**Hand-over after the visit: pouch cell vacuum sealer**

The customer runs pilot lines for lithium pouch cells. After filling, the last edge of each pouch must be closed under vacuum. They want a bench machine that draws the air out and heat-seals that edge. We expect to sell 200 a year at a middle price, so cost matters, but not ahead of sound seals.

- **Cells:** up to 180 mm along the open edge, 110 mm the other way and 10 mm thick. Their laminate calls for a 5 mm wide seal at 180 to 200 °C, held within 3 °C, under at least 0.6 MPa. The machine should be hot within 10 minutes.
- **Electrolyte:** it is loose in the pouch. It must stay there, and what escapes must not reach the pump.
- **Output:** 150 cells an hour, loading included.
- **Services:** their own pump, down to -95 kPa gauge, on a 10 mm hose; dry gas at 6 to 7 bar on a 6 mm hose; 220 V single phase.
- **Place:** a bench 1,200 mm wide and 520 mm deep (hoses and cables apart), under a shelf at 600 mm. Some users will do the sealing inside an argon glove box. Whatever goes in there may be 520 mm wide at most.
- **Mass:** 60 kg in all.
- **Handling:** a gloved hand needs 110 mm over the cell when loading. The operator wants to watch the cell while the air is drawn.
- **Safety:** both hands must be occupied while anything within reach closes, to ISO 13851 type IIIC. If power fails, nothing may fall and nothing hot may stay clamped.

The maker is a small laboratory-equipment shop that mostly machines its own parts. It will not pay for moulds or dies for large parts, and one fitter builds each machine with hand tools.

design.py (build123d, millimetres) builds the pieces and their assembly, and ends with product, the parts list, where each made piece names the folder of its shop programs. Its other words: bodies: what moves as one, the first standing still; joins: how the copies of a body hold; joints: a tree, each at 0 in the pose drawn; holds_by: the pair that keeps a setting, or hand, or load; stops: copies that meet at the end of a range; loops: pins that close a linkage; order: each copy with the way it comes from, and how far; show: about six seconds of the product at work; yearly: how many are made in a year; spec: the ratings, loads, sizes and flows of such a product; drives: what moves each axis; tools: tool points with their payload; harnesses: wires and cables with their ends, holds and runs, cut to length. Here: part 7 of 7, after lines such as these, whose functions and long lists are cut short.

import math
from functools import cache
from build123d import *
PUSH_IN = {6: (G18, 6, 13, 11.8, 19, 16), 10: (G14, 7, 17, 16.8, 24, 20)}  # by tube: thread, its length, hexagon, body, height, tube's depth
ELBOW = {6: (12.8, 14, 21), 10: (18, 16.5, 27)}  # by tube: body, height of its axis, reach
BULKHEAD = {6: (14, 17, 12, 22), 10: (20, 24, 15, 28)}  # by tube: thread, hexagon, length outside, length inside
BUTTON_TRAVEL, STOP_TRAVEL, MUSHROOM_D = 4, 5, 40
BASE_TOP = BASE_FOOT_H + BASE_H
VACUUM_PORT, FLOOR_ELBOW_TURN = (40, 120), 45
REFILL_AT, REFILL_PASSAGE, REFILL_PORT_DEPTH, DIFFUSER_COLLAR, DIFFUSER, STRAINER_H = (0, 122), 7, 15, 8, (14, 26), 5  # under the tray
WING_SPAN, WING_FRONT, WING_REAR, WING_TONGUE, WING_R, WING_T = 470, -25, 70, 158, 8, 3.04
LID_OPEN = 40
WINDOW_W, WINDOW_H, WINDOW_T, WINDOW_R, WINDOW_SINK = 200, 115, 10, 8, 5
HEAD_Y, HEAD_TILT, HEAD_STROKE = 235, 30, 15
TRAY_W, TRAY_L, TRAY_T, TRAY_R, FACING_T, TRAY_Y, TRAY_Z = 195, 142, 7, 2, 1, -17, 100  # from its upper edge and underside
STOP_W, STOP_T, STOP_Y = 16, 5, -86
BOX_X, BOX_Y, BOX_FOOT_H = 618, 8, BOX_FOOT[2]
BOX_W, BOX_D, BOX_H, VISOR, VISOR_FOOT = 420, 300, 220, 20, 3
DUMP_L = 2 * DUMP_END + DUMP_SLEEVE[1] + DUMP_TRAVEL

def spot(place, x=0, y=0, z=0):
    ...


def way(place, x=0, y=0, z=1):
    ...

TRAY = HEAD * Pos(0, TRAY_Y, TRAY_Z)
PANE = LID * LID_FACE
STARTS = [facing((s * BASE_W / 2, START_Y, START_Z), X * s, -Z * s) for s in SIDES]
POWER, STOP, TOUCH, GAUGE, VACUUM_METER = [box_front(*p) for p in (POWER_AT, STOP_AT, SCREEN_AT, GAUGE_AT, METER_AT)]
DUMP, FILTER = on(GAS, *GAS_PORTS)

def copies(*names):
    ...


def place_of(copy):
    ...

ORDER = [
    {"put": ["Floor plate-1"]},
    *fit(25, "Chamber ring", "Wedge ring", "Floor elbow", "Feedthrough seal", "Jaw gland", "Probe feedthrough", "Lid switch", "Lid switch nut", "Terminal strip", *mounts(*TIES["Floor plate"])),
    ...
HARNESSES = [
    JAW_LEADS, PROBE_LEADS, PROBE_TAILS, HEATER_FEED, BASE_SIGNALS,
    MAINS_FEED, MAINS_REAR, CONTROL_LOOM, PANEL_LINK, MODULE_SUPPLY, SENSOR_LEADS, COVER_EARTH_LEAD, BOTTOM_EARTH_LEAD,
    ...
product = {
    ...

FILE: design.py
    "drives": [
        # Both cylinders drive the lid: at 6 bar they shut it with the rated torque and open it with the peak. The check valves in their ports are its brake
        {"joint": "lid", "by": ["Lid cylinder-2", "Lid cylinder rod-2"], "rated": 81, "peak": 97, "speed": 25, "brake": True},
        {"joint": "head", "by": ["Head cylinder-1", "Head cylinder rod-1"], "rated": 754, "peak": 880, "speed": 50, "brake": False},  # at 6 and 7 bar
    ],
    "tools": [{"on": "Tray facing-1", "at": spot(TRAY, y=STOP_Y / 2, z=TRAY_T + FACING_T), "payload_kg": 0.6}],
    "harnesses": HARNESSES,
    "order": ORDER,
    "show": [
        {"move": {"power": BUTTON_TRAVEL, "cell stop": -25}, "seconds": 0.7},
        {"move": {"left start": BUTTON_TRAVEL, "right start": BUTTON_TRAVEL}, "seconds": 0.3},
        {"move": {"lid": LID_OPEN}, "seconds": 1.6},
        {"move": {"left start": 0, "right start": 0, "head": HEAD_STROKE}, "seconds": 0.8},
        {"move": {"head": 0}, "seconds": 0.8},
        {"move": {"lid": 0}, "seconds": 1.6},
    ],
    "spec": {
        "volts": 220, "watts": 600, "hot": {"Heater-1": 250, "Heater-2": 250},  # the heaters' watts, without the controls and the buyer's pump
        "grams": 50000,  # both units, without the buyer's pump
        "size": [BOX_X + BOX_W / 2 + WING_SPAN / 2, None, 525],
        "work": [{"drive": "head", "by": "fluid", "out": "head", "travel": HEAD_STROKE, "newtons": 700, "rated": 754}],
        "loads": [{"joint": "head", "newtons": 880},  # at 7 bar; it closes on itself through posts and wedge
                  {"on": "Window-1", "newtons": 1420, "way": way(PANE, z=-1), "at": spot(PANE, z=WINDOW_T)},  # at -95 kPa
                  {"in": "Lid manifold-1", "bar": 7}],
        "flows": [{"of": "air", "bar": 7, "in": spot(place_of(f"Lid manifold fitting-{n}"), z=10), "out": spot(place_of(inlet), 12, 0, ELBOW[6][1]), "bore": 3}
                  for n, inlet in enumerate(copies("Lid manifold elbow"), 1)]
        + [{"of": "vacuum", "bar": 0.95, "in": spot(place_of("Trap fitting-1"), z=15), "out": spot(place_of("Trap elbow-1"), 18, 0, ELBOW[10][1]), "bore": 6},
           {"of": "air", "bar": 0.95, "in": spot(place_of("Refill strainer-1")), "out": spot(place_of("Refill diffuser-1"), z=DIFFUSER_COLLAR), "bore": 5}],
        "mates": [["Gas supply fitting-1", "push-in 6", spot(DUMP, z=DUMP_L + PUSH_IN[6][4]), [0, 1, 0]],
                  ["Vacuum union-2", "push-in 10", spot(place_of("Vacuum union-2"), z=BULKHEAD[10][2]), [0, 1, 0]],
                  ["Floor plate-1", "G1/4 port", [*VACUUM_PORT, BASE_TOP], [0, 0, -1]],
                  ["Trap head-1", "G1/4 port", spot(place_of("Trap elbow-1")), [0, 1, 0]],
                  ["Lid manifold-1", "G1/8 port", spot(place_of("Lid manifold fitting-2")), [-1, 0, 0]],
                  ["Chassis-1", "22 hole", spot(STOP), [0, -1, 0]],
                  ["Base housing-1", "22 hole", spot(STARTS[1]), [1, 0, 0]]],
    },
}
